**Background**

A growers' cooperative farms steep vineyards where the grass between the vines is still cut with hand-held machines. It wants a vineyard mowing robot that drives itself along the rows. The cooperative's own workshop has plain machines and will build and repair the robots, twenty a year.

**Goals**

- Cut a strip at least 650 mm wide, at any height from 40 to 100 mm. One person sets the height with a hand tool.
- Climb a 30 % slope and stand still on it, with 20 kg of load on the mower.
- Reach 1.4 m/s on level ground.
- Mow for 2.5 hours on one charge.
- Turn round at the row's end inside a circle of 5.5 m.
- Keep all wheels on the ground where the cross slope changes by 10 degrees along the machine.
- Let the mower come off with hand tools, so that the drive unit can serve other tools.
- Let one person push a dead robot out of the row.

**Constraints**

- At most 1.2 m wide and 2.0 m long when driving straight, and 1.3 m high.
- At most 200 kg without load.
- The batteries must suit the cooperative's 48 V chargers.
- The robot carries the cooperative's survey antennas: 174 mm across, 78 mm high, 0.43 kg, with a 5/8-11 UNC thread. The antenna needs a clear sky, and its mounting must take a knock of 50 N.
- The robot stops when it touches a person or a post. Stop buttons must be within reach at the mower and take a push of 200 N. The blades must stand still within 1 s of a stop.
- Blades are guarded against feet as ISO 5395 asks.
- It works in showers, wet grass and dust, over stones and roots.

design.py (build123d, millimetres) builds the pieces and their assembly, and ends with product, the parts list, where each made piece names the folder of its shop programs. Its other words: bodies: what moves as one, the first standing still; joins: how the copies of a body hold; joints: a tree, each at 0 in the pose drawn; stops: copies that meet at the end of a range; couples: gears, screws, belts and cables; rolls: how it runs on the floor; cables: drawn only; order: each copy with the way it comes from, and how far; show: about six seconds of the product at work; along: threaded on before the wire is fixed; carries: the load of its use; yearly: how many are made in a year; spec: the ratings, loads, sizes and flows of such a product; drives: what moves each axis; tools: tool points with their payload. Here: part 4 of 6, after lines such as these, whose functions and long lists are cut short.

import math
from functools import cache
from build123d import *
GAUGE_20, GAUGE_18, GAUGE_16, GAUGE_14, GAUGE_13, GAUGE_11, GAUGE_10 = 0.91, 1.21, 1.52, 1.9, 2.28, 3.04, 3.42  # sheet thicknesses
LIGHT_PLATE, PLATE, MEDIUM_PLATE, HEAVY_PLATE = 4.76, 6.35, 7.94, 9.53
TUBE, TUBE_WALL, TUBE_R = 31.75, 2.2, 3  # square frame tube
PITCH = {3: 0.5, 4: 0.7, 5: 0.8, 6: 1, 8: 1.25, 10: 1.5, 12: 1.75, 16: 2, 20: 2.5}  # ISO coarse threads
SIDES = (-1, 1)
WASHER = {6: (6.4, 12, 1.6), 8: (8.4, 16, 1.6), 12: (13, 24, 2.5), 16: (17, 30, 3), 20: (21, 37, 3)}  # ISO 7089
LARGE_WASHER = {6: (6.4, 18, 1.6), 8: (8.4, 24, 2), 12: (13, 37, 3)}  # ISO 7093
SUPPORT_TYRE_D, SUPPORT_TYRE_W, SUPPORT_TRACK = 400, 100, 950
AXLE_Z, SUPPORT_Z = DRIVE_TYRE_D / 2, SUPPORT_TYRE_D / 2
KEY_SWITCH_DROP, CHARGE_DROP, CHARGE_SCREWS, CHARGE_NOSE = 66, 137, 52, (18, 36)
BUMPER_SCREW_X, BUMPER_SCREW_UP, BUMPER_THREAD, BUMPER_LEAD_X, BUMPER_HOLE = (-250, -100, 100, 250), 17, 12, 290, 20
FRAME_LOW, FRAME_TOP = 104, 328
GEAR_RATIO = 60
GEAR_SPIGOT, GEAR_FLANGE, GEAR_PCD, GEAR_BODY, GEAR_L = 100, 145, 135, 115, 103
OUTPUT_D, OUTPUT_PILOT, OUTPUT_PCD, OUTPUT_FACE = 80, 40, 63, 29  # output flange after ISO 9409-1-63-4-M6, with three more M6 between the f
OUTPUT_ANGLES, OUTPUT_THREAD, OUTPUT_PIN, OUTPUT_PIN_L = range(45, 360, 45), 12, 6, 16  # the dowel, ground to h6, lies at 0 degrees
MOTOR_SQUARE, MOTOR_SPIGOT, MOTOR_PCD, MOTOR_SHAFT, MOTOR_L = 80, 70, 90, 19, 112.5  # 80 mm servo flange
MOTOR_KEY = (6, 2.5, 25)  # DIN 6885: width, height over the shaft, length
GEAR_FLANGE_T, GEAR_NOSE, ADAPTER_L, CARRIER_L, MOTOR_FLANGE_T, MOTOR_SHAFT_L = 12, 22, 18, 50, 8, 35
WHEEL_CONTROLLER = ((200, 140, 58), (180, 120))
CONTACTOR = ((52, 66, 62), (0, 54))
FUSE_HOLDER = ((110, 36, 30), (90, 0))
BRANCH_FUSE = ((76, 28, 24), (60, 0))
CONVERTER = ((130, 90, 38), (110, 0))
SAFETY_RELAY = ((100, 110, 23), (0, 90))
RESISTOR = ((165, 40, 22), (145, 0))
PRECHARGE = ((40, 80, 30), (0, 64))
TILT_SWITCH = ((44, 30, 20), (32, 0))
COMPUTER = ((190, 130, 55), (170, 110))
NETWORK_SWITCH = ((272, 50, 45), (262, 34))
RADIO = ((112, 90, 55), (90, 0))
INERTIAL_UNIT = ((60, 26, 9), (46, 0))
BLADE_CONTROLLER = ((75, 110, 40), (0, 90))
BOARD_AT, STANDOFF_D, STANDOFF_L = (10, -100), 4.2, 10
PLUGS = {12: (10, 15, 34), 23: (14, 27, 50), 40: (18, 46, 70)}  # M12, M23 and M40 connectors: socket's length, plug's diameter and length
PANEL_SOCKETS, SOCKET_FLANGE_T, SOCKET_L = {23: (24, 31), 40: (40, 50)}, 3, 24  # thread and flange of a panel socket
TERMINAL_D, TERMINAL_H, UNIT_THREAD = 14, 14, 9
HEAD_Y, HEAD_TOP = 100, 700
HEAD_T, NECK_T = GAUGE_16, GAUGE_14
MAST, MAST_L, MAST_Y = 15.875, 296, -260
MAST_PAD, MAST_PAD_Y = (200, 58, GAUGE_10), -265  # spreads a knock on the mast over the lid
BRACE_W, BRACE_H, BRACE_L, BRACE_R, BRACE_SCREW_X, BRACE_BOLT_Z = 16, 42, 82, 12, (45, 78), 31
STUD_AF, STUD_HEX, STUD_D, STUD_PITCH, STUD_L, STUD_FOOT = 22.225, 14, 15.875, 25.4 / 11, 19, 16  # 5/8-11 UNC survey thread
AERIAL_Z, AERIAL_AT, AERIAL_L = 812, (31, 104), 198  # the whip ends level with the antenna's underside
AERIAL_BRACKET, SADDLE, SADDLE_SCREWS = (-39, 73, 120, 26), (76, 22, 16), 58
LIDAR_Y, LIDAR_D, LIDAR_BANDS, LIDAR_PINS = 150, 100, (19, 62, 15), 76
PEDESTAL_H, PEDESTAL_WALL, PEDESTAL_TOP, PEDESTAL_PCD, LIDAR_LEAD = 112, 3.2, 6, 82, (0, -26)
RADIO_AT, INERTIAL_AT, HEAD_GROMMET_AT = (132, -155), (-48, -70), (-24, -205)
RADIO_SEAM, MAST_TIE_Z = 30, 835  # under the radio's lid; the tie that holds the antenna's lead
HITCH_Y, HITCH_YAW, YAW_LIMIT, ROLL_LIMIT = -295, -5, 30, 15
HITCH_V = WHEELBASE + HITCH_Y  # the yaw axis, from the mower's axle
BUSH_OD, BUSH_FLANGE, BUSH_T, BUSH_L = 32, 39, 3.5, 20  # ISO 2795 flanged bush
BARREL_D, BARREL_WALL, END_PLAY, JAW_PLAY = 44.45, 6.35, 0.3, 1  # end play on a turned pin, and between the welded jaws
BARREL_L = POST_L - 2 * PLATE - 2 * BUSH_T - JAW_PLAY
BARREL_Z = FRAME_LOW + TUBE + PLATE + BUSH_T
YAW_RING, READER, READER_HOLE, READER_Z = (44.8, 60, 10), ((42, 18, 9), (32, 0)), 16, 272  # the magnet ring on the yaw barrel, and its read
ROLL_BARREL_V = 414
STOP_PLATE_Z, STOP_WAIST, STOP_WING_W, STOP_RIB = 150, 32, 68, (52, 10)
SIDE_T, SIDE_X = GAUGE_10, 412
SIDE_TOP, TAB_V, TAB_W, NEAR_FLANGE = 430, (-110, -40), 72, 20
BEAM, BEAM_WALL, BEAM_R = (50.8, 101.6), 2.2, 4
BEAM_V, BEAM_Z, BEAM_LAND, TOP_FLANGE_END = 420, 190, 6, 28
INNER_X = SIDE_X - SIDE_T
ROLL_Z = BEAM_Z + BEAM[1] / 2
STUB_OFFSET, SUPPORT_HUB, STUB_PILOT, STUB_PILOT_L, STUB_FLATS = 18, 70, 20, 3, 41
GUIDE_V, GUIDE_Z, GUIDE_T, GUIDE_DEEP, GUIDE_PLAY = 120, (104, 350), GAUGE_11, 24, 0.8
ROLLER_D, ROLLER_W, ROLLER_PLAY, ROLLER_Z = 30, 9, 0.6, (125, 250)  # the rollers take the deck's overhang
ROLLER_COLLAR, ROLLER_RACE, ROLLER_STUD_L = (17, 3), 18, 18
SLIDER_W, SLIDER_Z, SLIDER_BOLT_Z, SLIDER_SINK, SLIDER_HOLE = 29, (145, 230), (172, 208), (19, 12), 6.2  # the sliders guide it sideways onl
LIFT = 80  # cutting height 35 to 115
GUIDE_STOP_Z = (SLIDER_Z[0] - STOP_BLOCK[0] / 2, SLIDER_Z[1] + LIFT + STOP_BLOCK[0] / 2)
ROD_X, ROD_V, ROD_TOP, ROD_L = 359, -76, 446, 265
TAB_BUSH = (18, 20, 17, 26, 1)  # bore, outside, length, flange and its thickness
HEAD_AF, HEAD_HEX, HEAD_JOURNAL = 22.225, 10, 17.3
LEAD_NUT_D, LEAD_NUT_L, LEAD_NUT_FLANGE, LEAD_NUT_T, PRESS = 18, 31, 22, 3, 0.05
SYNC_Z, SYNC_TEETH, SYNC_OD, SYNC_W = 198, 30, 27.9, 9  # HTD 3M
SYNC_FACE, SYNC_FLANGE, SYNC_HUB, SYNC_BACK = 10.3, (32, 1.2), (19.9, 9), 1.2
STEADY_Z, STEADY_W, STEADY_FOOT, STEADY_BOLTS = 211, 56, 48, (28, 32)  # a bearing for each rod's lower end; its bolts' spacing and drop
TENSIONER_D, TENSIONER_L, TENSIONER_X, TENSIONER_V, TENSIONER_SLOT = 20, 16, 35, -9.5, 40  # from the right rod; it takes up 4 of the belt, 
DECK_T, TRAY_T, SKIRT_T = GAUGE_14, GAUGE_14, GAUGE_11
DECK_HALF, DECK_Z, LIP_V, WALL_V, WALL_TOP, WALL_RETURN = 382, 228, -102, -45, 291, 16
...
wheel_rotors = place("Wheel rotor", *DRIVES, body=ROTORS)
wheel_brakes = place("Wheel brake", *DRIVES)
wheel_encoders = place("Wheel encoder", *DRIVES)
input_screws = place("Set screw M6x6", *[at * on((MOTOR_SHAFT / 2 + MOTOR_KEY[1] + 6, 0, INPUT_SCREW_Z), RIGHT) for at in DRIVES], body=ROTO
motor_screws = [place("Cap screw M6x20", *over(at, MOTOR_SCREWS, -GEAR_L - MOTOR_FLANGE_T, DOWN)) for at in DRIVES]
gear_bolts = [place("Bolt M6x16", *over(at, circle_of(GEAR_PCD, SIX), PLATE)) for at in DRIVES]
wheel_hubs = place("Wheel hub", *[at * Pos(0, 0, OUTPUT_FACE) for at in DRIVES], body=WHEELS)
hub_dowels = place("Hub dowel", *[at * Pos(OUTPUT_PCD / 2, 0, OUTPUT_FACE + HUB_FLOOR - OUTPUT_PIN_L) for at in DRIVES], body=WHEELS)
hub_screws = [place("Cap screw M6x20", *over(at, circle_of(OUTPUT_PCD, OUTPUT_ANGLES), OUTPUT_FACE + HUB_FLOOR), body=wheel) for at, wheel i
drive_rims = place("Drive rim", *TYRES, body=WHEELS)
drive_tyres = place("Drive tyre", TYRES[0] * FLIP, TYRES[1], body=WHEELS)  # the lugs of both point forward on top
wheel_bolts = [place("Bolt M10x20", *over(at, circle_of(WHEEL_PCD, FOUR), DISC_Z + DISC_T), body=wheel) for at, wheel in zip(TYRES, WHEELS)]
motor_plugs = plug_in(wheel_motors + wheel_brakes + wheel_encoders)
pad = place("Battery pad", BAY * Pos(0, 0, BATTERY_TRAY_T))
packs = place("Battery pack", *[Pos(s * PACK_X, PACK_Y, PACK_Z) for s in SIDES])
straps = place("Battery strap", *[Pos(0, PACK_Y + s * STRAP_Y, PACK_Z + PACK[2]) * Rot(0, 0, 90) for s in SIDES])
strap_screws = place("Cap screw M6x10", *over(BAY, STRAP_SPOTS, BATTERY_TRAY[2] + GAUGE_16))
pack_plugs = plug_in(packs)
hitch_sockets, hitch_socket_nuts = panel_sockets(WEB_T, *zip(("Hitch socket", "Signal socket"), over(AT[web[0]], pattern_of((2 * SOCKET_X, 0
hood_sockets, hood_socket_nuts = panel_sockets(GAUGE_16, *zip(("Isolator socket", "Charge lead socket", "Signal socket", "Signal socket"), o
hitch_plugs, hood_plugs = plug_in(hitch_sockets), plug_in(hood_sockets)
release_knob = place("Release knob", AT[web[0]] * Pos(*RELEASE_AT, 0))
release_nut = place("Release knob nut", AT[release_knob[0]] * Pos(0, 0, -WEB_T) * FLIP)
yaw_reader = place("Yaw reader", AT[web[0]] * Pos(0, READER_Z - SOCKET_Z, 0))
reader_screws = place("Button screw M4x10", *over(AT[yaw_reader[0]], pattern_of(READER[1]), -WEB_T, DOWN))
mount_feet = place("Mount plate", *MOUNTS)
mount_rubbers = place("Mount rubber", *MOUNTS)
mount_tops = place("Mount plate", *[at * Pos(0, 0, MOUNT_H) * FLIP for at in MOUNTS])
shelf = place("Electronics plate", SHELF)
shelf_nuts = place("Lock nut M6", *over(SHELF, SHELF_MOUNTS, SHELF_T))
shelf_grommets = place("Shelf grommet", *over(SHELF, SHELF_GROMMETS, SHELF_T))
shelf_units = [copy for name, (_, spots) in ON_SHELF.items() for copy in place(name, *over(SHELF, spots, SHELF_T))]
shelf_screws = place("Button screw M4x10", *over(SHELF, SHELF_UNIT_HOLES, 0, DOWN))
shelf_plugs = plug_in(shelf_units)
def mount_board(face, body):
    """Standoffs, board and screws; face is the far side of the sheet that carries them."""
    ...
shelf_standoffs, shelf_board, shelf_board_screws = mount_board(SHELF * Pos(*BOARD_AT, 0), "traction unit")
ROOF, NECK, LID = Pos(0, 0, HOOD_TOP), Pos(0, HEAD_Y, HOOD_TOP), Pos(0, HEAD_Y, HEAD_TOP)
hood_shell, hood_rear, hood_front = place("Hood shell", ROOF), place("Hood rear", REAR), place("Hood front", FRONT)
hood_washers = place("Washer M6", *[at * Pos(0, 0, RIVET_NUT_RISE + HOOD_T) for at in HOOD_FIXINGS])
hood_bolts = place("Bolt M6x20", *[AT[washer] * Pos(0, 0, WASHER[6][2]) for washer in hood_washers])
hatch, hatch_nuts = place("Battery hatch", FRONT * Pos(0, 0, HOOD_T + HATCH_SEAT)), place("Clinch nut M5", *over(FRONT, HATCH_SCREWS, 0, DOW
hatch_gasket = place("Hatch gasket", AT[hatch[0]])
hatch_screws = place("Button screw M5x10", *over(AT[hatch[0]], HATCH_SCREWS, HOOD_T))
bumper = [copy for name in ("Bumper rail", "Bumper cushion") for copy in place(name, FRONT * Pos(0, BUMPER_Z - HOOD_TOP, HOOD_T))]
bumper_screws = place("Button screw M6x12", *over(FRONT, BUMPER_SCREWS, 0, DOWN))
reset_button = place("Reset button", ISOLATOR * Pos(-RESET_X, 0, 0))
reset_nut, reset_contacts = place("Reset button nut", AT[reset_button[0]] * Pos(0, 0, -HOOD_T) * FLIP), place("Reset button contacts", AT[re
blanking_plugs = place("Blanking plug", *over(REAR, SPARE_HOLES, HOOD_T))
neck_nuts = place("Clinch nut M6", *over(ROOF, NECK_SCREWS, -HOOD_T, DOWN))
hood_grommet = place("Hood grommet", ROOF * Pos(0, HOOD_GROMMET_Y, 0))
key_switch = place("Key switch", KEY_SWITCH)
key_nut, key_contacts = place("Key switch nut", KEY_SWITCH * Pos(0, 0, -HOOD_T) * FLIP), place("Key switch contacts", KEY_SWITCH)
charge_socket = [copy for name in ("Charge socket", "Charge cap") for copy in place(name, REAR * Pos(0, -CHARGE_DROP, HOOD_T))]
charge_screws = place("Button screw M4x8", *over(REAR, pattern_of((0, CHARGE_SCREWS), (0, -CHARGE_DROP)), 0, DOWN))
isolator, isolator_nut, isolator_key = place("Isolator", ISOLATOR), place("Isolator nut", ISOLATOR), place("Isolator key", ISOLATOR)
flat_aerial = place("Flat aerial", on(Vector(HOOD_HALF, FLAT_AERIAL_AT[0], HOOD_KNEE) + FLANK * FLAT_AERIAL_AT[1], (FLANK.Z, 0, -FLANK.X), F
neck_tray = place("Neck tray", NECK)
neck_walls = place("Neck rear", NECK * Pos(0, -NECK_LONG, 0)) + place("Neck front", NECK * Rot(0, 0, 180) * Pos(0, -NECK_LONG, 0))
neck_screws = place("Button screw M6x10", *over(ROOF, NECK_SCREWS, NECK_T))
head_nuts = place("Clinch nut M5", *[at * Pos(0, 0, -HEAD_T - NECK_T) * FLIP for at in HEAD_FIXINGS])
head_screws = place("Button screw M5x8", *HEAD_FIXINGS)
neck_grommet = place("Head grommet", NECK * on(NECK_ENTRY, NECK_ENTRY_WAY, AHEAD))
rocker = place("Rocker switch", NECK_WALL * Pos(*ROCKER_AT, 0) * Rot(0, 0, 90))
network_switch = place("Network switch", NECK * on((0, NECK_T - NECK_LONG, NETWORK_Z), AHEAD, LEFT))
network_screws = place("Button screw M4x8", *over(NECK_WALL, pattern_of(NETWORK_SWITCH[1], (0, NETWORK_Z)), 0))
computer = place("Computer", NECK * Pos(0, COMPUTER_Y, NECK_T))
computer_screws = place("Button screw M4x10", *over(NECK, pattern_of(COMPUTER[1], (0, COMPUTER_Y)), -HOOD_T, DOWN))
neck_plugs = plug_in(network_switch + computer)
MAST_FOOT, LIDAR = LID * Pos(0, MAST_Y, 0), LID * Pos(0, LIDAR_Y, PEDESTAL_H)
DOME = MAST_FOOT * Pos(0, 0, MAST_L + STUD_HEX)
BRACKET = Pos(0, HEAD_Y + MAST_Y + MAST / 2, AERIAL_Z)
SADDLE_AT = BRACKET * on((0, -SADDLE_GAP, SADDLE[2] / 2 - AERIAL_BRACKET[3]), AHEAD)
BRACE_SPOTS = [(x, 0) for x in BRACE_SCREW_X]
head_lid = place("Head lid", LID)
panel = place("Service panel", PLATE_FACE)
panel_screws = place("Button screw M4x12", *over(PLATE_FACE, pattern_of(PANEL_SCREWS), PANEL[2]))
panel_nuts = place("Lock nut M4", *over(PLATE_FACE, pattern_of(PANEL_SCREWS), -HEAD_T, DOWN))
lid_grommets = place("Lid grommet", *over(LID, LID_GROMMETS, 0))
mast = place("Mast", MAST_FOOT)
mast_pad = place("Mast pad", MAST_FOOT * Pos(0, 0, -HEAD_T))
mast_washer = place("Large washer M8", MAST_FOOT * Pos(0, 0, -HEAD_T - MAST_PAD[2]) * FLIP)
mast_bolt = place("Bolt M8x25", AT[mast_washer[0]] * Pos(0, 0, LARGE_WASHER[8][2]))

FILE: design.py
brace = place("Mast brace", MAST_FOOT * Pos(MAST / 2, 0, 0))
brace_screws = place("Button screw M5x16", *over(MAST_FOOT, BRACE_SPOTS, GAUGE_11)) + place("Cap screw M5x30", MAST_FOOT * on((MAST / 2 + GAUGE_11, 0, BRACE_BOLT_Z), RIGHT))
brace_nuts = place("Lock nut M5", *over(MAST_FOOT, BRACE_SPOTS, -HEAD_T - MAST_PAD[2], DOWN), MAST_FOOT * on((-MAST / 2, 0, BRACE_BOLT_Z), LEFT))
antenna_stud = place("Antenna stud", MAST_FOOT * Pos(0, 0, MAST_L))
mast_tie = place("Tie mount", on((0, HEAD_Y + MAST_Y - MAST / 2, MAST_TIE_Z), BACK, UP))
dome = place("Dome base", DOME) + place("Dome cap", DOME)
aerial_bracket, saddle = place("Aerial bracket", BRACKET), place("Mast saddle", SADDLE_AT)
saddle_screws = place("Cap screw M4x30", *over(SADDLE_AT, pattern_of((SADDLE_SCREWS, 0)), -SADDLE[1], DOWN))
saddle_nuts = place("Lock nut M4", *over(SADDLE_AT, pattern_of((SADDLE_SCREWS, 0)), SADDLE_GAP + GAUGE_13))
whip, whip_nut = place("Whip aerial", BRACKET * Pos(*AERIAL_AT, 0)), place("Thin nut M8", BRACKET * Pos(*AERIAL_AT, -GAUGE_13) * FLIP)
pedestal = place("Lidar pedestal", LID * Pos(0, LIDAR_Y, 0))
inserts = place("Insert M5", *over(LID, PEDESTAL_SCREWS, 0, DOWN))
pedestal_screws = place("Button screw M5x10", *over(LID, PEDESTAL_SCREWS, -HEAD_T, DOWN))
dowels = place("Dowel", *over(LIDAR, pattern_of((LIDAR_PINS, 0)), -PEDESTAL_TOP))
lidar = place("Lidar base", LIDAR) + place("Lidar window", LIDAR) + place("Lidar cap", LIDAR)
tripod_screw = place("Tripod screw", LIDAR * Pos(0, 0, -PEDESTAL_TOP) * FLIP)
radio, receiver = place("Radio", LID * Pos(*RADIO_AT, 0)), place("Receiver", LID * Pos(*RADIO_AT, RADIO[0][2]))
inertial_unit = place("Inertial unit", LID * Pos(*INERTIAL_AT, 0))
lid_unit_screws = place("Button screw M4x8", *over(LID, LID_UNIT_HOLES, -HEAD_T, DOWN))

# ---------------------------------------------------------------- hitch
YAW = MOWER * Pos(0, HITCH_V, 0)
ROLL = MOWER * on((0, ROLL_BARREL_V, ROLL_Z), AHEAD)
BUFFERS = over(YAW, pattern_of((2 * BUFFER_X, 0), (0, BUFFER_V)), STOP_PLATE_Z + HEAVY_PLATE) + [YAW * Pos(0, 0, STOP_PLATE_Z) * on(point, way, UP) for point, way in YAW_SEATS]
yaw_pin = place("Yaw pin", Pos(0, HITCH_Y, FRAME_TOP - TUBE))
yaw_washer = place("Washer M20", Pos(0, HITCH_Y, FRAME_LOW + TUBE) * FLIP)
yaw_nut = place("Lock nut M20", Pos(0, HITCH_Y, FRAME_LOW + TUBE - WASHER[20][2]) * FLIP)
barrels = place("Hitch barrel", YAW * Pos(0, 0, BARREL_Z), ROLL, body=["knuckle", "carrier"])
yaw_bushes, roll_bushes = [place("Hitch bush", AT[barrel] * FLIP, AT[barrel] * Pos(0, 0, BARREL_L), body=BODY[barrel]) for barrel in barrels]
roll_pin = place("Roll pin", ROLL * Pos(0, 0, BARREL_L + BUSH_T), body="knuckle")
roll_washer = place("Large washer M12", ROLL * Pos(0, 0, -BUSH_T - END_PLAY) * FLIP, body="knuckle")
roll_bolt = place("Bolt M12x25", AT[roll_washer[0]] * Pos(0, 0, LARGE_WASHER[12][2]), body="knuckle")
stop_plate = place("Stop plate", YAW * Pos(0, 0, STOP_PLATE_Z), body="knuckle")
stop_rib = place("Stop rib", YAW * on((0, 0, STOP_PLATE_Z + HEAVY_PLATE), LEFT, BACK), body="knuckle")
buffer_feet, buffers = place("Buffer plate", *BUFFERS, body="knuckle"), place("Buffer rubber", *BUFFERS, body="knuckle")
roll_buffers, yaw_buffers = buffers[:2], buffers[2:]
yaw_ring = place("Yaw ring", YAW * Pos(0, 0, READER_Z - YAW_RING[2] / 2), body="knuckle")
ring_screw = place("Set screw M4x5", YAW * on((0, -BARREL_D / 2 - 5, READER_Z), BACK), body="knuckle")

# ---------------------------------------------------------------- mower carrier
SUPPORTS, SCREWS = sided("support wheel"), sided("height screw")
STUBS = [MOWER * on((s * SIDE_X, 0, SUPPORT_Z), (s, 0, 0)) for s in SIDES]
SUPPORT_TYRES = [at * Pos(0, 0, SUPPORT_TRACK / 2 - SIDE_X) for at in STUBS]
TABS = over(MOWER, ROD_SPOTS, SIDE_TOP)
SYNC = over(MOWER, ROD_SPOTS, SYNC_Z)
side_plates = place("Left side plate", MOWER * Pos(-SIDE_X, 0, SUPPORT_Z), body="carrier") + place("Right side plate", MOWER * Pos(SIDE_X, 0, SUPPORT_Z), body="carrier")
front_beam = place("Front beam", MOWER * on((0, BEAM_V + BEAM[0] / 2, ROLL_Z), RIGHT), body="carrier")
channels = place("Guide channel", *[MOWER * on((s * INNER_X, GUIDE_V, GUIDE_MID), (-s, 0, 0), UP) for s in SIDES], body="carrier")
gussets = place("Gusset", *[MOWER * on((s * INNER_X, BEAM_V, BEAM_Z + BEAM[1] - BEAM_R - SIDE_T / 2), (0, 0, s), (-s, 0, 0)) for s in SIDES], body="carrier")
guide_stops = place("Stop block", *[MOWER * on((s * (INNER_X - GUIDE_T), GUIDE_V, z), (-s, 0, 0), UP) for s in SIDES for z in GUIDE_STOP_Z], body="carrier")
stop_bolts = place("Bolt M8x16", *[AT[block] * Pos(0, 0, -GUIDE_T - SIDE_T) * FLIP for block in guide_stops], body="carrier")
stub_axles = place("Stub axle", *STUBS, body="carrier")
inner_washers = place("Washer M16", *[at * Pos(0, 0, -SIDE_T) * FLIP for at in STUBS], body="carrier")
outer_washers = place("Washer M16", *[at * Pos(0, 0, STUB_OFFSET + SUPPORT_HUB) for at in STUBS], body="carrier")
inner_nuts, outer_nuts = [place("Lock nut M16", *[AT[washer] * Pos(0, 0, WASHER[16][2]) for washer in washers], body="carrier") for washers in (inner_washers, outer_washers)]
support_bearings = place("Support bearings", *SUPPORT_TYRES, body="carrier")
support_rims, support_tyres = place("Support rim", *SUPPORT_TYRES, body=SUPPORTS), place("Support tyre", *SUPPORT_TYRES, body=SUPPORTS)
tab_bushes = place("Tab bush", *TABS, body="carrier")
screw_heads = place("Screw head", *[at * Pos(0, 0, TAB_BUSH[4]) for at in TABS], body=SCREWS)
head_locks = place("Set screw M4x5", *[AT[head] * on((0, 12 / 2 + 5, HEAD_HEX / 2), AHEAD) for head in screw_heads], body=SCREWS)
rods = place("Height rod", *over(MOWER, ROD_SPOTS, ROD_TOP), body=SCREWS)
rod_washers = place("Washer M12", *[AT[head] * Pos(0, 0, -HEAD_JOURNAL) * FLIP for head in screw_heads], body=SCREWS)
sleeves = place("Thrust sleeve", *[AT[head] * Pos(0, 0, -HEAD_JOURNAL) for head in screw_heads], body=SCREWS)
jam_nuts = place("Thin nut M12", *[AT[washer] * Pos(0, 0, WASHER[12][2]) for washer in rod_washers], body=SCREWS)
sync_pulleys = place("Timing pulley", *SYNC, body=SCREWS)
sync_nuts = place("Thin nut M12", *[at * Pos(0, 0, SYNC_HUB_TOP) for at in SYNC], body=SCREWS)
sync_screws = place("Set screw M4x5", *[at * on((0, -12 / 2 - 5, 0), BACK) for at in SYNC], body=SCREWS)
rod_caps = place("Dome nut M12", *[at * Pos(0, 0, -SYNC_FACE / 2 - SYNC_FLANGE[1]) * FLIP for at in SYNC], body=SCREWS)
sync_belt = place("Timing belt", MOWER * Pos(0, ROD_V, SYNC_Z), body="carrier")
steadies = place("Rod steady", *[MOWER * Pos(s * ROD_X, ROD_V, STEADY_Z) * Rot(0, 0, -90 * s) for s in SIDES], body="carrier")
steady_bushes = place("Steady bush", *[AT[steady] for steady in steadies], body="carrier")
STEADY_FIXINGS = [AT[steady] * on((s * STEADY_BOLTS[0] / 2, STEADY_REACH, -STEADY_BOLTS[1]), AHEAD) for steady in steadies for s in SIDES]
steady_bolts = place("Bolt M6x16", *[at * Pos(0, 0, SIDE_T) for at in STEADY_FIXINGS], body="carrier")
steady_nuts = place("Lock nut M6", *[at * Pos(0, 0, -GAUGE_11) * FLIP for at in STEADY_FIXINGS], body="carrier")
tensioner = place("Belt tensioner", MOWER * on((ROD_X - TENSIONER_X, ROD_V + TENSIONER_V, STEADY_Z - GAUGE_11), DOWN), body="carrier")
tensioner_bolt = place("Bolt M6x30", AT[tensioner[0]] * Pos(0, 0, -GAUGE_11) * FLIP, body="carrier")
tensioner_nut = place("Lock nut M6", AT[tensioner[0]] * Pos(0, 0, TENSIONER_L), body="carrier")
beam_ties = place("Tie mount", MOWER * Pos(BEAM_TIES[0], BEAM_V + BEAM[0] / 2, BEAM_Z + BEAM[1]) * Rot(0, 0, 90), MOWER * on((BEAM_TIES[1], BEAM_V + BEAM[0], ROLL_Z + 25), AHEAD), body="carrier")

# ---------------------------------------------------------------- cutter deck
DECK, FLOOR = MOWER * Pos(0, 0, DECK_Z), MOWER * Pos(0, 0, FLOOR_Z)
LIP_UNDER, ROLLERS = -DECK_T - TRAY_T, [name for level in ("lower", "upper") for name in sided(f"{level} roller")]
SLIDER_FIXINGS = [MOWER * on((s * DECK_HALF, GUIDE_V, z), (s, 0, 0)) for s in SIDES for z in SLIDER_BOLT_Z]
ROLLER_SEATS = [MOWER * on((s * DECK_HALF, GUIDE_V, z), (s, 0, 0)) for z in ROLLER_Z for s in SIDES]
deck, rear_beam, spindle_tray = place("Deck", DECK, body="deck"), place("Rear beam", DECK, body="deck"), place("Spindle tray", FLOOR, body="deck")
deck_sides = place("Left deck side", DECK * Pos(-DECK_INSIDE, 0, 0), body="deck") + place("Right deck side", DECK * Pos(DECK_INSIDE, 0, 0), body="deck")
lip_washers = place("Washer M8", *over(DECK, LIP_BOLTS, DECK_T), body="deck")
lip_bolts = place("Bolt M8x16", *over(DECK, LIP_BOLTS, DECK_T + WASHER[8][2]), body="deck")
lip_nuts = place("Dome nut M8", *over(DECK, LIP_BOLTS, LIP_UNDER, DOWN), body="deck")
nut_blocks, lead_nuts = place("Nut block", *over(DECK, ROD_SPOTS, DECK_T), body="deck"), place("Lead nut", *over(DECK, ROD_SPOTS, DECK_T), body="deck")
block_screws = place("Button screw M5x16", *over(DECK, LIP_SCREWS, LIP_UNDER, DOWN), body="deck")
sliders = place("Slider", *[MOWER * on((s * DECK_HALF, GUIDE_V, SLIDER_MID), (s, 0, 0), UP) for s in SIDES], body="deck")
slider_washers = place("Large washer M6", *[at * Pos(0, 0, SLIDER_T - SLIDER_SINK[1]) for at in SLIDER_FIXINGS], body="deck")
slider_screws = place("Cap screw M6x20", *[AT[washer] * Pos(0, 0, LARGE_WASHER[6][2]) for washer in slider_washers], body="deck")
slider_nuts = place("Clinch nut M6", *[at * Pos(0, 0, -SKIRT_T) * FLIP for at in SLIDER_FIXINGS], body="deck")
roller_studs, rollers = place("Roller stud", *ROLLER_SEATS, body="deck"), place("Guide roller", *ROLLER_SEATS, body=ROLLERS)
roller_nuts = place("Lock nut M10", *[at * Pos(0, 0, -SKIRT_T) * FLIP for at in ROLLER_SEATS], body="deck")
belt_covers = place("Belt cover", *over(DECK, COVER_SPOTS, 0), body="deck")
cover_screws = place("Button screw M5x8", *over(DECK, COVER_FIXINGS, DECK_T), body="deck")
deck_nuts = (place("Clinch nut M6", *over(DECK, BOX_SCREWS + MOTOR_FIXINGS, -DECK_T, DOWN), body="deck")
             + place("Clinch nut M5", *over(DECK, STOP_SCREWS + COVER_FIXINGS + BRAKE_FIXINGS, -DECK_T, DOWN), body="deck"))
deck_ties = place("Tie mount", DECK * Pos(*DECK_TIES[0], 0) * Rot(0, 0, 90), DECK * Pos(*DECK_TIES[1], 0), body="deck")

CUTTERS, CUTTER_DRIVE = ["middle blade", *sided("blade")], "cutter rotor"
KNIVES = [f"{cutter} {end} knife" for cutter in CUTTERS for end in ("front", "rear")]
SHAFTS = over(MOWER, SPINDLES, BEARING_Z)
JACKS = [MOWER * on((s * (OUTER_X - HOUSING_D / 2), OUTER_V, FLOOR_Z + TRAY_T + JACK_RISE), (-s, 0, 0), (0, -s, 0)) for s in SIDES]
housings = place("Spindle housing", *SHAFTS, body="deck")
seals = place("Shaft seal", *[at * Pos(0, 0, SEAL_DEEP - SEAL_W - HOUSING_LIP) for at in SHAFTS], body="deck")
housing_rings = place("Housing ring", *[at * Pos(0, 0, FLANGE_TOP + TRAY_T) for at in SHAFTS], body="deck")
housing_washers = [place("Washer M6", *over(at, circle_of(HOUSING_PCD, HOUSING_ANGLES), FLANGE_TOP - HOUSING_FLANGE_T, DOWN), body="deck") for at in SHAFTS]
housing_bolts = [place("Bolt M6x20", *[AT[washer] * Pos(0, 0, WASHER[6][2]) for washer in washers], body="deck") for washers in housing_washers]
jack_lugs = place("Jack lug", *[at * Pos(0, 0, JACK_GAP) for at in JACKS], body="deck")
jack_nuts = place("Thin nut M6", *[at * Pos(0, 0, JACK_GAP + LIGHT_PLATE) for at in JACKS], body="deck")
jack_screws = place("Bolt M6x30", *[at * Pos(0, 0, JACK_L) for at in JACKS], body="deck")
spindles = place("Middle spindle", SHAFTS[0], body=CUTTERS[0]) + place("Outer spindle", *SHAFTS[1:], body=CUTTERS[1:])
lower_inners, upper_inners = [place("Bearing inner ring", *[at * Pos(0, 0, z) for at in SHAFTS], body=CUTTERS) for z in (0, BEARING_W + SPACER_L)]
lower_outers, upper_outers = [place("Bearing outer ring", *[at * Pos(0, 0, z) for at in SHAFTS], body="deck") for z in (0, BEARING_W + SPACER_L)]
spacers = place("Bearing spacer", *[at * Pos(0, 0, BEARING_W) for at in SHAFTS], body=CUTTERS)
shaft_clips = place("Shaft circlip", *[at * Pos(0, 0, BEARING_STACK) for at in SHAFTS], body=CUTTERS)
bore_clips = place("Bore circlip", *[at * Pos(0, 0, BEARING_STACK) for at in SHAFTS], body="deck")
keys = [place("Key", *[at * on((STUB_END_D / 2 - KEY[2], 0, z), RIGHT, UP) for z in keyways], body=cutter)
        for at, cutter, (*_, keyways) in zip(SHAFTS, CUTTERS, (MIDDLE_SPINDLE, OUTER_SPINDLE, OUTER_SPINDLE))]
pulleys = place("Pulley", *[at * Pos(0, 0, SEAT_L) for at in SHAFTS], body=CUTTERS)
brake_spacer, brake_hub = place("Brake spacer", SHAFTS[0] * Pos(0, 0, PULLEY_TOP), body=CUTTERS[0]), place("Brake hub", SHAFTS[0] * Pos(0, 0, BRAKE_HUB_Z), body=CUTTERS[0])
top_washers = place("Large washer M6", *[at * Pos(0, 0, z) for at, z in zip(SHAFTS, (BRAKE_HUB_Z + BRAKE_HUB[1], PULLEY_TOP, PULLEY_TOP))], body=CUTTERS)
top_screws = place("Button screw M6x12", *[AT[washer] * Pos(0, 0, LARGE_WASHER[6][2]) for washer in top_washers], body=CUTTERS)
v_belts = place("V-belt", *[MOWER * Pos(0, 0, BEARING_Z + SEAT_L + z) * Rot(0, turn, 0) for z, turn in zip(GROOVE_Z, (180, 0))], body="deck")
backing_washers = place("Backing washer", *[at * Pos(0, 0, SPINDLE_FOOT - GAUGE_11) for at in SHAFTS], body=CUTTERS)
blade_carriers = place("Blade carrier", *[at * Pos(0, 0, CARRIER_Z - BEARING_Z) for at in SHAFTS], body=CUTTERS)
PIVOTS = [AT[bar] * Rot(0, 0, turn) * Pos(0, BLADE_PIVOT, 0) for bar in blade_carriers for turn in (0, 180)]
blades = place("Blade", *[at * Pos(0, 0, -BLADE_SHOULDER[1]) for at in PIVOTS], body=KNIVES)
blade_bolts = place("Blade bolt", *[at * FLIP for at in PIVOTS], body=[cutter for cutter in CUTTERS for _ in SIDES])
blade_nuts = place("Lock nut M8", *[at * Pos(0, 0, CARRIER_T) for at in PIVOTS], body=[BODY[bolt] for bolt in blade_bolts])
carrier_washers = place("Large washer M8", *[AT[bar] * FLIP for bar in blade_carriers], body=CUTTERS)
carrier_locks = place("Carrier lock", *[AT[washer] * Pos(0, 0, LARGE_WASHER[8][2]) for washer in carrier_washers], body=CUTTERS)
carrier_bolts = place("Bolt M8x20", *[AT[lock] * Pos(0, 0, LOCK_T) for lock in carrier_locks], body=CUTTERS)

MOTOR, BRAKE = DECK * Pos(0, CUTTER_V, MOTOR_PLATE[2]), DECK * Pos(0, MIDDLE_V, LIGHT_PLATE)
motor_plate = place("Motor plate", DECK * Pos(0, CUTTER_V, 0), body="deck")
motor_plate_screws = place("Cap screw M6x20", *over(DECK, MOTOR_FIXINGS, MOTOR_PLATE[2]), body="deck")
cutter_motor, cutter_rotor = place("Cutter motor", MOTOR, body="deck"), place("Cutter rotor", MOTOR, body=CUTTER_DRIVE)
cutter_screws = place("Cap screw M8x20", *over(MOTOR, CUTTER_SCREWS, CUTTER_FLANGE_T), body="deck")
motor_pulley = place("Motor pulley", MOWER * Pos(0, CUTTER_V, BEARING_Z + SEAT_L + sum(GROOVE_Z)) * FLIP, body=CUTTER_DRIVE)
pulley_screw = place("Set screw M5x6", AT[motor_pulley[0]] * on((MOTOR_SHAFT / 2 + MOTOR_KEY[1] + 6, 0, PULLEY_HUB_L / 2), RIGHT), body=CUTTER_DRIVE)
brake_plate = place("Brake plate", DECK * Pos(0, MIDDLE_V, 0), body="deck")
brake_plate_screws = place("Button screw M5x10", *over(DECK, BRAKE_FIXINGS, LIGHT_PLATE), body="deck")
blade_brake, brake_disc = place("Blade brake", BRAKE, body="deck"), place("Brake disc", BRAKE, body=CUTTERS[0])
brake_screws = place("Cap screw M4x45", *over(BRAKE, BLADE_BRAKE_SCREWS, BLADE_BRAKE_SHOULDER), body="deck")

# ---------------------------------------------------------------- box, tower and stop buttons
BOX = DECK * Pos(0, BOX_V, 0)
TOWER = BOX * Pos(0, TOWER_V, BOX_H)
BUTTONS = over(DECK, [(s * STOP_X, STOP_V) for s in SIDES], STOP_H)
TOWER_NAMES = ("Tower base", "Green lamp", "Amber lamp", "Red lamp", "Tower cap")


def on_box_wall(point):
    return BOX * on(point, (math.copysign(1, point[0]), 0, 0))


box, box_lid = place("Box", BOX, body="deck"), place("Box lid", BOX, body="deck")
box_screws = place("Cap screw M6x10", *over(DECK, BOX_SCREWS, BOX_T), body="deck")
box_gasket = place("Box gasket", BOX * Pos(0, 0, BOX_H - BOX_T), body="deck")

box_grommets = place("Small grommet", *map(on_box_wall, BOX_ENTRIES), body="deck")
box_vent = place("Box vent", on_box_wall((BOX_HALF, *VENT_AT)), body="deck")
vent_nut = place("Box vent nut", AT[box_vent[0]] * Pos(0, 0, -BOX_T) * FLIP, body="deck")
box_lid_nuts = place("Clinch nut M4", *[on_box_wall(p) * Pos(0, 0, -BOX_T) * FLIP for p in LID_SCREWS], body="deck")
box_lid_screws = place("Button screw M4x8", *[on_box_wall(p) * Pos(0, 0, BOX_T) for p in LID_SCREWS], body="deck")
blade_controller = place("Blade controller", BOX * on((BOX_T - BOX_HALF, *CONTROLLER_AT), RIGHT), body="deck")
controller_screws = place("Button screw M4x8", *map(on_box_wall, CONTROLLER_SCREWS), body="deck")
box_plugs = plug_in(blade_controller)
box_standoffs, box_board, box_board_screws = mount_board(BOX * on((BOX_HALF, *BOX_BOARD_AT), LEFT), "deck")
tower = [copy for name in TOWER_NAMES for copy in place(name, TOWER, body="deck")]
tower_screws = place("Button screw M4x8", *over(BOX, TOWER_SCREWS, BOX_H - BOX_T, DOWN), body="deck")
stop_brackets = place("Stop bracket", *BUTTONS, body="deck")
bracket_screws = place("Button screw M5x10", *over(DECK, STOP_SCREWS, STOP_T), body="deck")
stop_buttons, stop_caps = place("Stop button", *BUTTONS, body="deck"), place("Stop button cap", *BUTTONS, body="deck")
stop_nuts = place("Stop button nut", *[at * Pos(0, 0, -STOP_T) * FLIP for at in BUTTONS], body="deck")
stop_contacts = place("Stop button contacts", BUTTONS[0] * Rot(0, 0, 180), BUTTONS[1], body="deck")


# ================================================================ pieces
BLUE, BLACK, ZINC, GREY = "#1f8fe8 paint", "black paint", "zinc steel", "dark grey paint"
S235, S355, C45, DC01, STAINLESS = "mild steel S235", "structural steel S355", "steel C45", "steel DC01", "stainless steel 304"
SHEET_ALLOY, BAR_ALLOY, ACETAL, EPDM = "aluminium 5052-H32", "aluminium 6061-T6", "acetal (POM)", "rubber EPDM"
MADE = [
    (S235, GREY, "Lower side rail", "Upper side rail", "Lower cross rail", "Upper cross rail", "Post", "Drive plate", "Grass collar", "Hitch jaw", "Hitch cheek"),
    (DC01, GREY, "Belly pan", "Battery tray", "Battery strap", "Plug plate"),
    (S355, GREY, "Hitch web", "Hitch barrel", "Roll pin", "Stop plate", "Stop rib"),
    (C45, ZINC, "Yaw pin", "Stub axle", "Middle spindle", "Outer spindle", "Screw head"),
    (S235, ZINC, "Backing washer", "Stop block", "Housing ring", "Brake plate"),
    (S355, ZINC, "Blade carrier"),
    (DC01, ZINC, "Carrier lock"),
    (S235, "steel", "Bearing spacer", "Brake spacer"),
    (S355, BLUE, "Left side plate", "Right side plate", "Gusset", "Guide channel", "Deck", "Left deck side", "Right deck side"),
    (S235, BLUE, "Front beam", "Rear beam", "Spindle tray", "Jack lug", "Stop bracket"),
    (S235, BLACK, "Rod steady"),
    (SHEET_ALLOY, BLUE, "Hood shell", "Hood rear", "Hood front", "Battery hatch", "Box", "Box lid", "Belt cover"),
    (SHEET_ALLOY, BLACK, "Neck tray", "Neck rear", "Neck front", "Aerial bracket"),
    (SHEET_ALLOY, "aluminium", "Electronics plate", "Mast brace"),
    (BAR_ALLOY, "aluminium", "Mast", "Wheel hub", "Motor plate", "Pulley", "Motor pulley"),
    (BAR_ALLOY, BLACK, "Nut block"),
    (BAR_ALLOY, "black anodised aluminium", "Spindle housing", "Belt tensioner"),
    (STAINLESS, "stainless steel", "Head lid", "Mast pad", "Antenna stud"),
    (ACETAL, "black plastic", "Service panel", "Mast saddle", "Slider", "Thrust sleeve"),
    ("foam", "black rubber", "Box gasket", "Hatch gasket"),
    (EPDM, "black rubber", "Battery pad"),
    ("ASA", "black plastic", "Lidar pedestal"),
    ("phosphor bronze", "bronze", "Lead nut"),
    ("wear steel 450 HB", "blackened steel", "Blade"),
    ("FR4", "green plastic", "IO board"),
]
STANDARDS = {"Cap screw": "ISO4762", "Button screw": "ISO7380", "Bolt": "ISO4017", "Set screw": "ISO4026", "Lock nut": "ISO10511", "Thin nut": "ISO4035", "Dome nut": "DIN1587", "Washer": "ISO7089", "Clinch nut": "CLINCH"}


def triple(vector):
    return [round(v, 4) for v in Vector(vector)]


def thread(d, start, way, length, male=False, pitch=None):
    return {"male": male, "d": d, "pitch": pitch or PITCH[d], "from": triple(start), "to": triple(Vector(start) + Vector(way) * length)}


def tapped(d, points, z, length):
    return [thread(d, (x, y, z), UP, length) for x, y in points]


def sold(title, *parts):
    """The pieces of one bought unit, each as name, material, finish, grams and threads."""
    pieces = {}
    for name, material, finish, grams, *threads in parts:
        threads += [thread(size, point, way, PLUGS[size][0], True, 1) for size, point, way in PORTS.get(name, {}).values() if size in PLUGS]
        pieces[name] = {"bought": title, "material": material, "finish": finish, "grams": grams} | ({"threads": threads} if threads else {}) | ({"flexible": True} if material in ("rubber", "spring steel") and "tyre" not in name else {})
    return pieces


def cased(name, title, unit, finish, grams, material="aluminium"):
    return sold(title, (name, material, finish, grams, *tapped(4, pattern_of(unit[1]), 0, min(UNIT_THREAD, unit[0][2] - 1))))


OPERATOR_NECK, OPERATOR_NUT = thread(NECK_D, (0, 0, -0.5), DOWN, NECK_L - 0.5, True, 1.5), thread(NECK_D, (0, 0, 0), UP, 6, pitch=1.5)
MOUNT_THREAD = thread(6, (0, 0, 0), DOWN, MOUNT_STUD, True)
SOCKET_THREAD = {size: thread(d, (0, 0, -0.5), DOWN, SOCKET_L - 0.5, True, 1.5) for size, (d, _) in PANEL_SOCKETS.items()}
BOUGHT = [
    sold("drive wheel 4.00-8, lugged tyre 420 x 114 on a steel rim, 4 x M10 on 115, centre bore 85", ("Drive tyre", "rubber", "black rubber", 2900), ("Drive rim", "steel", GREY, 1950)),
    sold("pneumatic wheel 4.00-8, block tread, 400 x 100, two sealed bearings 6204, 200 kg", ("Support tyre", "rubber", "#3a3b3d rubber", 1900), ("Support rim", "steel", GREY, 1400), ("Support bearings", "bearing steel", "steel", 240)),
    sold("planetary gearbox 60:1, two stages, flange output on taper roller bearings, 160 N m, IP65",
         ("Gear housing", "steel", "blackened steel", 2900, *tapped(6, circle_of(GEAR_PCD, SIX), -GEAR_FLANGE_T, GEAR_FLANGE_T), *tapped(6, MOTOR_SCREWS, -GEAR_L, ADAPTER_L)),
         ("Gear output", "steel", "steel", 1600, *tapped(6, circle_of(OUTPUT_PCD, OUTPUT_ANGLES), OUTPUT_FACE - OUTPUT_THREAD, OUTPUT_THREAD)), ("Gear input", "steel", "steel", 300, thread(6, (INPUT_D / 2, 0, INPUT_SCREW_Z), LEFT, 7.7))),
    sold("brushless servo motor 48 V 700 W, 1.5 N m, 4400 rpm, with 24 V spring brake 3.2 N m with hand release, and encoder of 1024 lines with commutation tracks",
         ("Wheel motor", "aluminium", BLACK, 1800), ("Wheel rotor", "steel", "steel", 750), ("Wheel brake", "steel", "blackened steel", 600), ("Wheel encoder", "pa6", "black plastic", 100)),
    sold("brushless motor 48 V 1500 W, 4 N m, 3600 rpm, sensorless, 110 mm flange, finned and cooled by its own shaft fan, with thermistor, IP65", ("Cutter motor", "aluminium", BLACK, 3300), ("Cutter rotor", "steel", "steel", 1600)),
    sold("spring-applied brake 4 N m, 24 V 20 W, enclosed to IP65", ("Blade brake", "steel", BLACK, 980), ("Brake disc", "aluminium", "blackened steel", 40)),
    sold("hexagon brake hub, 24 across flats, bore 15 with keyway", ("Brake hub", "steel", "steel", 48)),
    sold("ball bearing 6204-2RS C3, 20 x 47 x 14, two rubber seals, greased for life", ("Bearing inner ring", "bearing steel", "steel", 36), ("Bearing outer ring", "bearing steel", "steel", 70)),
    sold("rotary shaft seal 25 x 40 x 7, type AS, fkm", ("Shaft seal", "rubber", "black rubber", 12)),
    sold("blade bolt M8 x 16 with shoulder 12 x 3.5, class 10.9", ("Blade bolt", "steel", ZINC, 18, thread(8, (0, 0, 0), DOWN, BLADE_BOLT_L, True))),
    sold("guide roller 30 x 9, sealed ball bearing on an M10 stud, stainless", ("Roller stud", "stainless steel", "stainless steel", 32, thread(10, (0, 0, 0), DOWN, ROLLER_STUD_L, True)), ("Guide roller", "stainless steel", "stainless steel", 24)),
    sold("LiFePO4 battery 48 V 30 Ah, 100 A, sealed to IP65, with fuse, protection board, thermistor and touch-proof M40 socket", ("Battery pack", "abs", "dark grey plastic", 13500)),
    cased("Wheel controller", "brushless motor controller, two channels, 48 V 2 x 60 A, CAN, brake chopper, third encoder input", WHEEL_CONTROLLER, "aluminium", 1000),
    cased("Blade controller", "sensorless brushless motor controller 48 V 80 A, with electric braking, thermistor input and restart lock", BLADE_CONTROLLER, "aluminium", 450),
    cased("Contactor", "DC contactor 48 V 150 A, coil 24 V 3 W, mirror contact", CONTACTOR, "black plastic", 350, "pa6"),
    cased("Fuse holder", "fuse holder with bolt-down fuse 100 A 58 V", FUSE_HOLDER, "black plastic", 110, "pa6"),
    *[cased(f"{branch} fuse", f"fuse holder with fuse {amps} A 58 V", BRANCH_FUSE, "black plastic", 50, "pa6") for branch, amps in (("Charge", 30), ("Converter", 10), ("Mower", 60))],
    cased("Converter", "DC converter 48 V to 24 V 200 W, three fused outputs", CONVERTER, "aluminium", 550),
    cased("Safety relay", "safety relay 24 V, six inputs of two channels, monitored reset input, four safe outputs", SAFETY_RELAY, "yellow plastic", 250, "pa6"),
    cased("Precharge unit", "precharge unit 48 V: resistor 22 ohm 50 W, relay and voltage check", PRECHARGE, "aluminium", 110),
    cased("Charge diode", "ideal diode 60 V 50 A", BRANCH_FUSE, "aluminium", 70),
    cased("Tilt switch", "tilt switch, opens beyond 35 degrees any way, 2 NC, IP67", TILT_SWITCH, "black plastic", 45, "pa6"),
    cased("Yaw reader", "absolute magnetic ring encoder head 5 V 0.3 W, IP67, with lead", READER, "black plastic", 25, "pa6"),
    sold("magnet ring 60 x 10 on a hub, bore 44.8", ("Yaw ring", "aluminium", "blackened steel", 45, thread(4, (0, -YAW_RING[0] / 2, YAW_RING[2] / 2), BACK, (YAW_RING[1] - YAW_RING[0]) / 2))),
    sold("safety bumper 1000 x 60 x 120, 2 NC, IP65", ("Bumper rail", "aluminium", "aluminium", 700, *tapped(6, [(x, BUMPER_SCREW_UP) for x in BUMPER_SCREW_X], 0, BUMPER_THREAD)), ("Bumper cushion", "foam", "black rubber", 550)),
    sold("push button 22 mm, blue, momentary, 1 NO, IP66", ("Reset button", "pa6", "#1450c8 plastic", 18, OPERATOR_NECK), ("Reset button nut", "pa6", "grey plastic", 4, OPERATOR_NUT), ("Reset button contacts", "pa6", "grey plastic", 20)),
    sold("pull knob 22 mm, twist to lock, with two Bowden cables and 2 NC", ("Release knob", "pa6", "yellow plastic", 180, thread(NECK_D, (0, 0, -0.5), DOWN, RELEASE_DEEP - 0.5, True, 1.5)), ("Release knob nut", "pa6", "grey plastic", 4, OPERATOR_NUT)),
    sold("membrane vent M12 x 1.5, IP67", ("Box vent", "pa6", "grey plastic", 4, thread(12, (0, 0, 0), DOWN, VENT_THREAD, True, 1.5)), ("Box vent nut", "pa6", "grey plastic", 1, thread(12, (0, 0, 0), UP, 4, pitch=1.5))),
    cased("Braking resistor", "braking resistor 3.3 ohm 200 W, aluminium clad", RESISTOR, "aluminium", 280),
    cased("Computer", "passively cooled computer 24 V 35 W, CAN, RS-485, Ethernet", COMPUTER, BLACK, 1200),
    cased("Network switch", "Ethernet switch with wireless router 24 V 8 W, power over Ethernet", NETWORK_SWITCH, GREY, 480),
    cased("Radio", "mobile radio modem, power over Ethernet 5 W", RADIO, "black plastic", 320, "abs"),
    cased("Inertial unit", "inertial measuring unit, nine axes, 5 V 0.5 W", INERTIAL_UNIT, "aluminium", 30),
    sold("RTK satellite receiver 5 V 1 W, on adhesive pad", ("Receiver", "aluminium", "aluminium", 70)),
    sold("flat LTE aerial, self-adhesive, with lead", ("Flat aerial", "abs", "black plastic", 35)),
    sold("survey GNSS antenna 174 mm, 5/8-11 UNC, TNC socket", ("Dome base", "aluminium", BLUE, 300, thread(STUD_D, (0, 0, 0), UP, STUD_L + 2, pitch=STUD_PITCH)), ("Dome cap", "asa", "white plastic", 130)),
    sold("whip aerial 2.4 GHz, M8 bulkhead foot, with lead", ("Whip aerial", "abs", "grey plastic", 35, thread(8, (0, 0, 0), DOWN, WHIP_THREAD, True))),
    sold("lidar, 16 beams, 360 degrees, power over Ethernet 12 W", ("Lidar base", "aluminium", "aluminium", 380, thread(LIDAR_THREAD, (0, 0, 0), UP, 9, pitch=1.27)), ("Lidar window", "pc", "black plastic", 350), ("Lidar cap", "aluminium", "aluminium", 140)),
    sold("socket cap screw 1/4-20 x 1/2", ("Tripod screw", "steel", ZINC, 6, thread(LIDAR_THREAD, (0, 0, 0), DOWN, 12.7, True, 1.27))),
    sold("signal tower 40 mm, three LED lamps 24 V 1 W", ("Tower base", "pc", "black plastic", 40, *tapped(4, circle_of(TOWER_PCD, (90, 210, 330)), 0, UNIT_THREAD)),
         ("Green lamp", "pc", "#10b078 plastic", 35), ("Amber lamp", "pc", "#f08a10 plastic", 35), ("Red lamp", "pc", "#e02838 plastic", 35), ("Tower cap", "pc", "black plastic", 10)),
    sold("emergency stop button 22 mm, flat red cap of 40 mm, turn to release, 2 NC in a sealed can with a gland, IP67", ("Stop button", "pa6", "light grey plastic", 14, OPERATOR_NECK), ("Stop button cap", "pa6", "red plastic", 14),
         ("Stop button nut", "pa6", "grey plastic", 4, OPERATOR_NUT), ("Stop button contacts", "pa6", "grey plastic", 45)),
    sold("panel key switch 22 mm, 2 positions, maintained, 2 NO", ("Key switch", "pa6", "black plastic", 32, OPERATOR_NECK), ("Key switch nut", "pa6", "grey plastic", 4, OPERATOR_NUT), ("Key switch contacts", "pa6", "grey plastic", 28)),
    sold("battery isolator switch 48 V 150 A, with captive key", ("Isolator", "pa6", "black plastic", 150, thread(NECK_D, (0, 0, 0), UP, NECK_L, True, 1.5)), ("Isolator nut", "pa6", "black plastic", 4, OPERATOR_NUT), ("Isolator key", "pa6", "red plastic", 12)),

    sold("panel charging socket 60 V 50 A, two poles, keyed, with sealing cap", ("Charge socket", "pc", "black plastic", 45, *tapped(4, pattern_of((0, CHARGE_SCREWS)), 0, CHARGE_FLANGE[2])), ("Charge cap", "rubber", "black rubber", 6)),
    sold("M23 panel socket, keyed, six poles of 30 A, IP67", ("Hitch socket", "brass", "nickel", 70, SOCKET_THREAD[23])),
    sold("M23 panel socket, keyed, twelve poles of 8 A, IP67", ("Signal socket", "brass", "nickel", 70, SOCKET_THREAD[23])),
    sold("M23 panel socket, keyed, touch-proof, six poles of 30 A, IP67", ("Charge lead socket", "brass", "nickel", 70, SOCKET_THREAD[23])),
    sold("M40 panel socket, keyed, touch-proof, four poles of 70 A, IP67", ("Isolator socket", "zinc alloy", "nickel", 190, SOCKET_THREAD[40])),
    sold("connector back nut M24 x 1.5, 30 across flats", ("Socket nut", "brass", "nickel", 14, thread(PANEL_SOCKETS[23][0], (0, 0, 0), UP, 5, pitch=1.5))),
    sold("connector back nut M40 x 1.5, 46 across flats", ("Isolator socket nut", "brass", "nickel", 24, thread(PANEL_SOCKETS[40][0], (0, 0, 0), UP, 5, pitch=1.5))),
    sold("M40 cable plug, keyed, touch-proof, four poles of 70 A, IP67", ("M40 plug", "zinc alloy", "nickel", 260, thread(40, (0, 0, 0), DOWN, 7, pitch=1))),
    sold("M23 cable plug, keyed, twelve poles of 8 A, IP67", ("Signal plug", "zinc alloy", "nickel", 70, thread(23, (0, 0, 0), DOWN, 7, pitch=1))),
    sold("M23 cable plug, keyed, six poles of 30 A, IP67", ("M23 plug", "zinc alloy", "nickel", 70, thread(23, (0, 0, 0), DOWN, 7, pitch=1))),
    sold("M12 cable plug, keyed, up to 16 A, IP67", ("M12 plug", "pa6", "black plastic", 14, thread(12, (0, 0, 0), DOWN, 7, pitch=1))),
    sold("rubber buffer mount 20 x 15 M6, two studs 18 mm", ("Mount plate", "zinc steel", ZINC, 8.6, MOUNT_THREAD), ("Mount rubber", "rubber", "black rubber", 3.9)),
    sold("rubber stop buffer 20 x 15 M6, one stud 18 mm", ("Buffer plate", "zinc steel", ZINC, 8.6, MOUNT_THREAD), ("Buffer rubber", "rubber", "black rubber", 4.6)),
    sold("blind rivet nut M6, flat head, sheet 0.5-3, steel", ("Rivet nut", "zinc steel", ZINC, 4.3, thread(6, (0, 0, -7.5), DOWN, 6.5))),
    sold("rubber grommet for a 40 mm hole, 40 x 32, 2 mm panel", ("Shelf grommet", "rubber", "black rubber", 4.5)),
    sold("rubber grommet for a 30 mm hole, 30 x 24, 2 mm panel", ("Hood grommet", "rubber", "black rubber", 2.7)),
    sold("rubber grommet for a 20 mm hole, 20 x 15, 2 mm panel", ("Head grommet", "rubber", "black rubber", 1.6)),
    sold("rubber grommet for a 20 mm hole, 20 x 15, 1.5 mm panel", ("Lid grommet", "rubber", "black rubber", 1.5)),
    sold("push-in rubber blanking plug, hole 6, 2 mm panel", ("Blanking plug", "rubber", "black rubber", 0.2)),
    sold("push-in rubber grommet, hole 12, bore 8, 2 mm panel", ("Small grommet", "rubber", "black rubber", 0.9)),
    sold("cable tie on a self-adhesive mount 19 x 19", ("Tie mount", "pa6", "black plastic", 1.2)),
    sold("flanged sintered bush 25 x 32 x 20, flange 39 x 3.5", ("Hitch bush", "sintered bronze SINT-A50, oil-soaked", "bronze", 50)),
    sold("flanged plain bush 18 x 20 x 17, flange 26, plastic", ("Tab bush", "filled pa6 with solid lubricant", "dark grey plastic", 1.7)),
    sold("flanged plain bush 20 x 23 x 7, flange 30, plastic", ("Steady bush", "filled pa6 with solid lubricant", "dark grey plastic", 1.6)),
    sold("large or penny washer ISO7093 M6, 18 x 1.6, zinc steel", ("Large washer M6", "zinc steel", ZINC, 2.8)),
    sold("large or penny washer ISO7093 M8, 24 x 2, zinc steel", ("Large washer M8", "zinc steel", ZINC, 6.2)),
    sold("large or penny washer ISO7093 M12, 37 x 3, zinc steel", ("Large washer M12", "zinc steel", ZINC, 22)),
    sold("shaft circlip DIN 471 20 x 1.2, groove 19 x 1.3", ("Shaft circlip", "spring steel", "blackened steel", 1.3)),
    sold("bore circlip DIN 472 47 x 1.75, groove 49.5 x 1.85", ("Bore circlip", "spring steel", "blackened steel", 6.5)),
    sold("parallel key DIN6885 A 5 x 5 x 16, steel C45", ("Key", C45, "steel", 2.9)),
    sold("V-belt Z, 10 x 6, inside length 965", ("V-belt", "rubber", "black rubber", 58)),
    sold("timing belt round-tooth 3 mm, 9 wide, endless, 1530 long, 510 teeth", ("Timing belt", "rubber", "black rubber", 30)),
    sold("timing pulley HTD 3M, 30 teeth, 9 mm belt, bore 12", ("Timing pulley", "aluminium", BLACK, 22, thread(4, (0, -6, 0), BACK, SYNC_OD / 2 - 7))),
]
PIECES = {name: {"folder": name.lower().replace(" ", "_"), "material": material, "finish": finish} for material, finish, *names in MADE for name in names}
PIECES["Mast"]["threads"] = [thread(8, (0, 0, 0), UP, MAST_THREAD), thread(8, (0, 0, MAST_L), DOWN, MAST_THREAD)]
PIECES["Antenna stud"]["threads"] = [thread(8, (0, 0, 0), DOWN, STUD_FOOT, True), thread(STUD_D, (0, 0, STUD_HEX), UP, STUD_L, True, STUD_PITCH)]
PIECES["Lead nut"]["threads"] = [thread(12, (0, 0, 0), UP, LEAD_NUT_L)]
PIECES["Screw head"]["threads"] = [thread(12, (0, 0, -HEAD_JOURNAL), UP, HEAD_JOURNAL + HEAD_HEX), thread(4, (0, 6, HEAD_HEX / 2), AHEAD, HEAD_AF / 2 - 6)]
PIECES |= {name: piece for unit in BOUGHT for name, piece in unit.items()}
PIECES |= {name: {"bought": name.replace(kind, standard), "finish": "stainless steel" if "screw" in kind else ZINC} for name in PLACES for kind, standard in STANDARDS.items() if name.startswith(f"{kind} M")}
PIECES |= {"Height rod": {"bought": f"ROD M12x{ROD_L}"}, "Dowel": {"bought": "ISO2338 4x10"}, "Hub dowel": {"bought": f"ISO2338 {OUTPUT_PIN}x{OUTPUT_PIN_L}"}, "Insert M5": {"bought": "INSERT M5x8"}, "Standoff": {"bought": f"STANDOFF M3x{STANDOFF_L}"},
           "Rocker switch": {"bought": "SWITCH rocker", "finish": "red plastic"}}


# ================================================================ joins
def each(how, these, those):
    return [[a, b, how] for a in these for b in those]


def paired(how, these, those):
    return [[a, b, how] for a, b in zip(these, those)]


# screws and set screws without a lock nut or jam nut are set with threadlocker
JOINS = [
    *each("weld", pan, lower_rails + lower_crosses), *each("weld", lower_crosses, lower_rails), *each("weld", upper_crosses, upper_rails),
    *[join for k in (0, 1) for join in each("weld", posts[2 * k:2 * k + 2] + [drive_plates[k]], [lower_rails[k], upper_rails[k]])],
    *paired("weld", collars, drive_plates), *paired("weld", jaws, [lower_crosses[0], upper_crosses[0]]), *each("weld", web + cheeks, jaws), *each("weld", cheeks, web),
    *each("weld", battery_tray, lower_crosses[1:]), *each("weld", plug_plate, lower_rails[1:]), *each("weld", hood_rear + hood_front, hood_shell), *each("weld", neck_walls, neck_tray),
    *each("weld", roll_pin + stop_plate, barrels[:1]), *each("weld", side_plates + barrels[1:], front_beam), *paired("weld", channels, side_plates),
    *each("weld", stop_rib, stop_plate + barrels[:1]), *paired("weld", gussets, side_plates), *each("weld", gussets, front_beam),
    *each("weld", deck_sides, deck + spindle_tray), *each("weld", deck + jack_lugs, spindle_tray),
    *paired("crimp", rivet_nuts, [lower_rails[0]] * 3 + [lower_rails[1]] * 3 + upper_crosses * 2),
    *each("press", strap_nuts, battery_tray), *each("press", neck_nuts, hood_shell), *each("press", hatch_nuts, hood_front), *each("press", head_nuts, neck_tray),
    *each("press", deck_nuts, deck), *each("press", slider_nuts[:2], deck_sides[:1]), *each("press", slider_nuts[2:], deck_sides[1:]),
    *each("press", box_lid_nuts + box_standoffs, box), *each("press", shelf_standoffs, shelf), *each("press", inserts, pedestal), *each("glue", dowels, pedestal), *paired("press", hub_dowels, wheel_hubs),
    *each("press", yaw_bushes, barrels[:1]), *each("press", roll_bushes, barrels[1:]), *paired("press", tab_bushes, side_plates), *paired("press", steady_bushes, steadies), *paired("press", lead_nuts, nut_blocks),
    *paired("press", lower_inners + upper_inners, spindles * 2), *paired("press", seals, housings),
    *each("snap", rocker, neck_walls[:1]), *each("snap", isolator_key, isolator), *each("press", charge_socket[1:], charge_socket[:1]),
    *each("glue", pad, battery_tray), *each("glue", box_gasket, box_lid), *each("glue", hatch_gasket, hatch), *each("glue", flat_aerial, hood_shell), *each("glue", receiver, radio),
    *each("glue", beam_ties, front_beam), *each("glue", deck_ties, deck), *each("glue", mast_tie, mast),
]


# ================================================================ joints
def heading(at, way=UP):
    """A direction of the frame at, in the product."""
    return (at * Pos(way)).position - at.position


def joint(name, kind, carrier, at, moves=None, way=UP, **words):
    return {"name": name, "type": kind, "on": carrier, "moves": moves or name, "at": triple(at.position), "axis": triple(heading(at, way))} | words


SCREW_TURN = 360 * LIFT / PITCH[12]
YAW_RANGE = [-YAW_LIMIT - HITCH_YAW, YAW_LIMIT - HITCH_YAW]
JOINTS = [
    *[joint(name, "hinge", "traction unit", Pos(at.position), way=LEFT) for name, at in zip(WHEELS + ROTORS, TYRES + DRIVES)],
    joint("hitch yaw", "hinge", "traction unit", YAW * Pos(0, 0, ROLL_Z), "knuckle", range=YAW_RANGE, holds_by="load"),
    joint("hitch roll", "hinge", "knuckle", ROLL, "carrier", range=[-ROLL_LIMIT, ROLL_LIMIT], holds_by="load"),
    *[joint(name, "hinge", "carrier", MOWER * Pos(s * SUPPORT_TRACK / 2, 0, SUPPORT_Z), way=LEFT) for s, name in zip(SIDES, SUPPORTS)],
    joint(SCREWS[0], "hinge", "carrier", TABS[0], way=DOWN, range=[0, SCREW_TURN], holds_by=[lead_nuts[0], rods[0]]),
    joint(SCREWS[1], "hinge", "carrier", TABS[1], way=DOWN),
    joint("cutting height", "slide", "carrier", DECK * Pos(0, GUIDE_V, 0), "deck", range=[0, LIFT]),
    *[joint(name, "hinge", "deck", at * Pos(0, 0, ROLLER_COLLAR[1] + ROLLER_W / 2)) for name, at in zip(ROLLERS, ROLLER_SEATS)],
    *[joint(name, "hinge", "deck", at, way=DOWN) for name, at in zip([*CUTTERS, CUTTER_DRIVE], [*SHAFTS, MOTOR])],
    *[joint(name, "hinge", BODY[bolt], AT[blade]) for name, bolt, blade in zip(KNIVES, blade_bolts, blades)],
]
STOPS = [
    *[{"joint": "hitch yaw", "at": end, "between": [buffer, web[0]]} for end, buffer in zip(YAW_RANGE, yaw_buffers)],
    *[{"joint": "hitch roll", "at": s * ROLL_LIMIT, "between": [buffer, front_beam[0]]} for s, buffer in zip(SIDES, roll_buffers)],
    *[{"joint": "cutting height", "at": end, "between": [sliders[0], stop]} for end, stop in zip((0, LIFT), guide_stops)],
]
COUPLES = [
    *[{"follows": ROTORS[k], "drive": WHEELS[k], "ratio": GEAR_RATIO, "between": [gear_inputs[k], gear_outputs[k]], "unit": True} for k in (0, 1)],
    *[{"follows": "cutting height", "drive": SCREWS[k], "ratio": PITCH[12] / 360, "between": [lead_nuts[k], rods[k]]} for k in (0, 1)],
    {"follows": SCREWS[1], "drive": SCREWS[0], "between": sync_pulleys[::-1], "belt": sync_belt[0]},
    *[{"follows": CUTTERS[k], "drive": CUTTERS[0], "between": [pulleys[k], pulleys[0]], "belt": v_belts[k - 1]} for k in (1, 2)],
    {"follows": CUTTER_DRIVE, "drive": CUTTERS[0], "between": motor_pulley + pulleys[:1], "belt": v_belts[0]},
]


# ================================================================ order of assembly
def put(copies, way=UP, travel=60):
    return [{"put": list(copies), "from": triple(way), "travel": travel}]


def fit(copies, way=UP, travel=40):
    """Each copy comes along a direction of its own: a screw from its head's side, a nut onto its seat."""
    ways = {}
    for copy in copies:
        ways.setdefault(tuple(triple(heading(AT[copy], way))), []).append(copy)
    return [step for along, alike in ways.items() for step in put(alike, along, travel)]


def group(name, *steps):
    return [{"group": name, "steps": [step for some in steps for step in some]}]


def bring(name, *path):
    return [{"put": [f"@{name}"], "path": [triple(move) for move in path]}]


def laid(copies):
    return [{"put": [copy], "in_place": "wound"} for copy in copies]


def drive_steps(k):
    name, hub, inward = sided("drive")[k], sided("hub")[k], -heading(DRIVES[k])
    motor = [part[k] for part in (wheel_motors, wheel_rotors, wheel_brakes, wheel_encoders)]
    return [*group(name, put([gear_housings[k], gear_outputs[k], gear_inputs[k]]), put(motor, inward), fit(motor_screws[k]), fit([input_screws[k]], travel=60)), *bring(name, inward * 55, (0, 0, 250)),
            *fit(gear_bolts[k]), *group(hub, put([wheel_hubs[k]]), fit([hub_dowels[k]], DOWN)), *bring(hub, inward * -70), *fit(hub_screws[k], travel=70)]

def spindle_steps(k):
    name = f"{CUTTERS[k]} spindle"
    return [*group(name, put([housings[k]]), put([seals[k]], DOWN), put([lower_inners[k], lower_outers[k]], travel=70), put([spacers[k]]), put([upper_inners[k], upper_outers[k]]), put([spindles[k]], DOWN, 150),
                   fit([shaft_clips[k]], travel=90), fit([bore_clips[k]], travel=90), fit(keys[k][:1], travel=20)),
            *bring(name, (0, 0, -200)), *fit([housing_rings[k]], travel=120), *fit(housing_washers[k]), *fit(housing_bolts[k]), *fit([pulleys[k]], travel=90)]


def through_cover(copy, back):
    return [{"put": [copy], "path": [triple(heading(AT[copy]) * back), [0, 0, 90]]}]


def through_hatch(plugs, *aside):
    return [{"put": [plug], "path": [[0, 0, 15], *map(list, aside), [0, 300, 0]]} for plug in plugs]
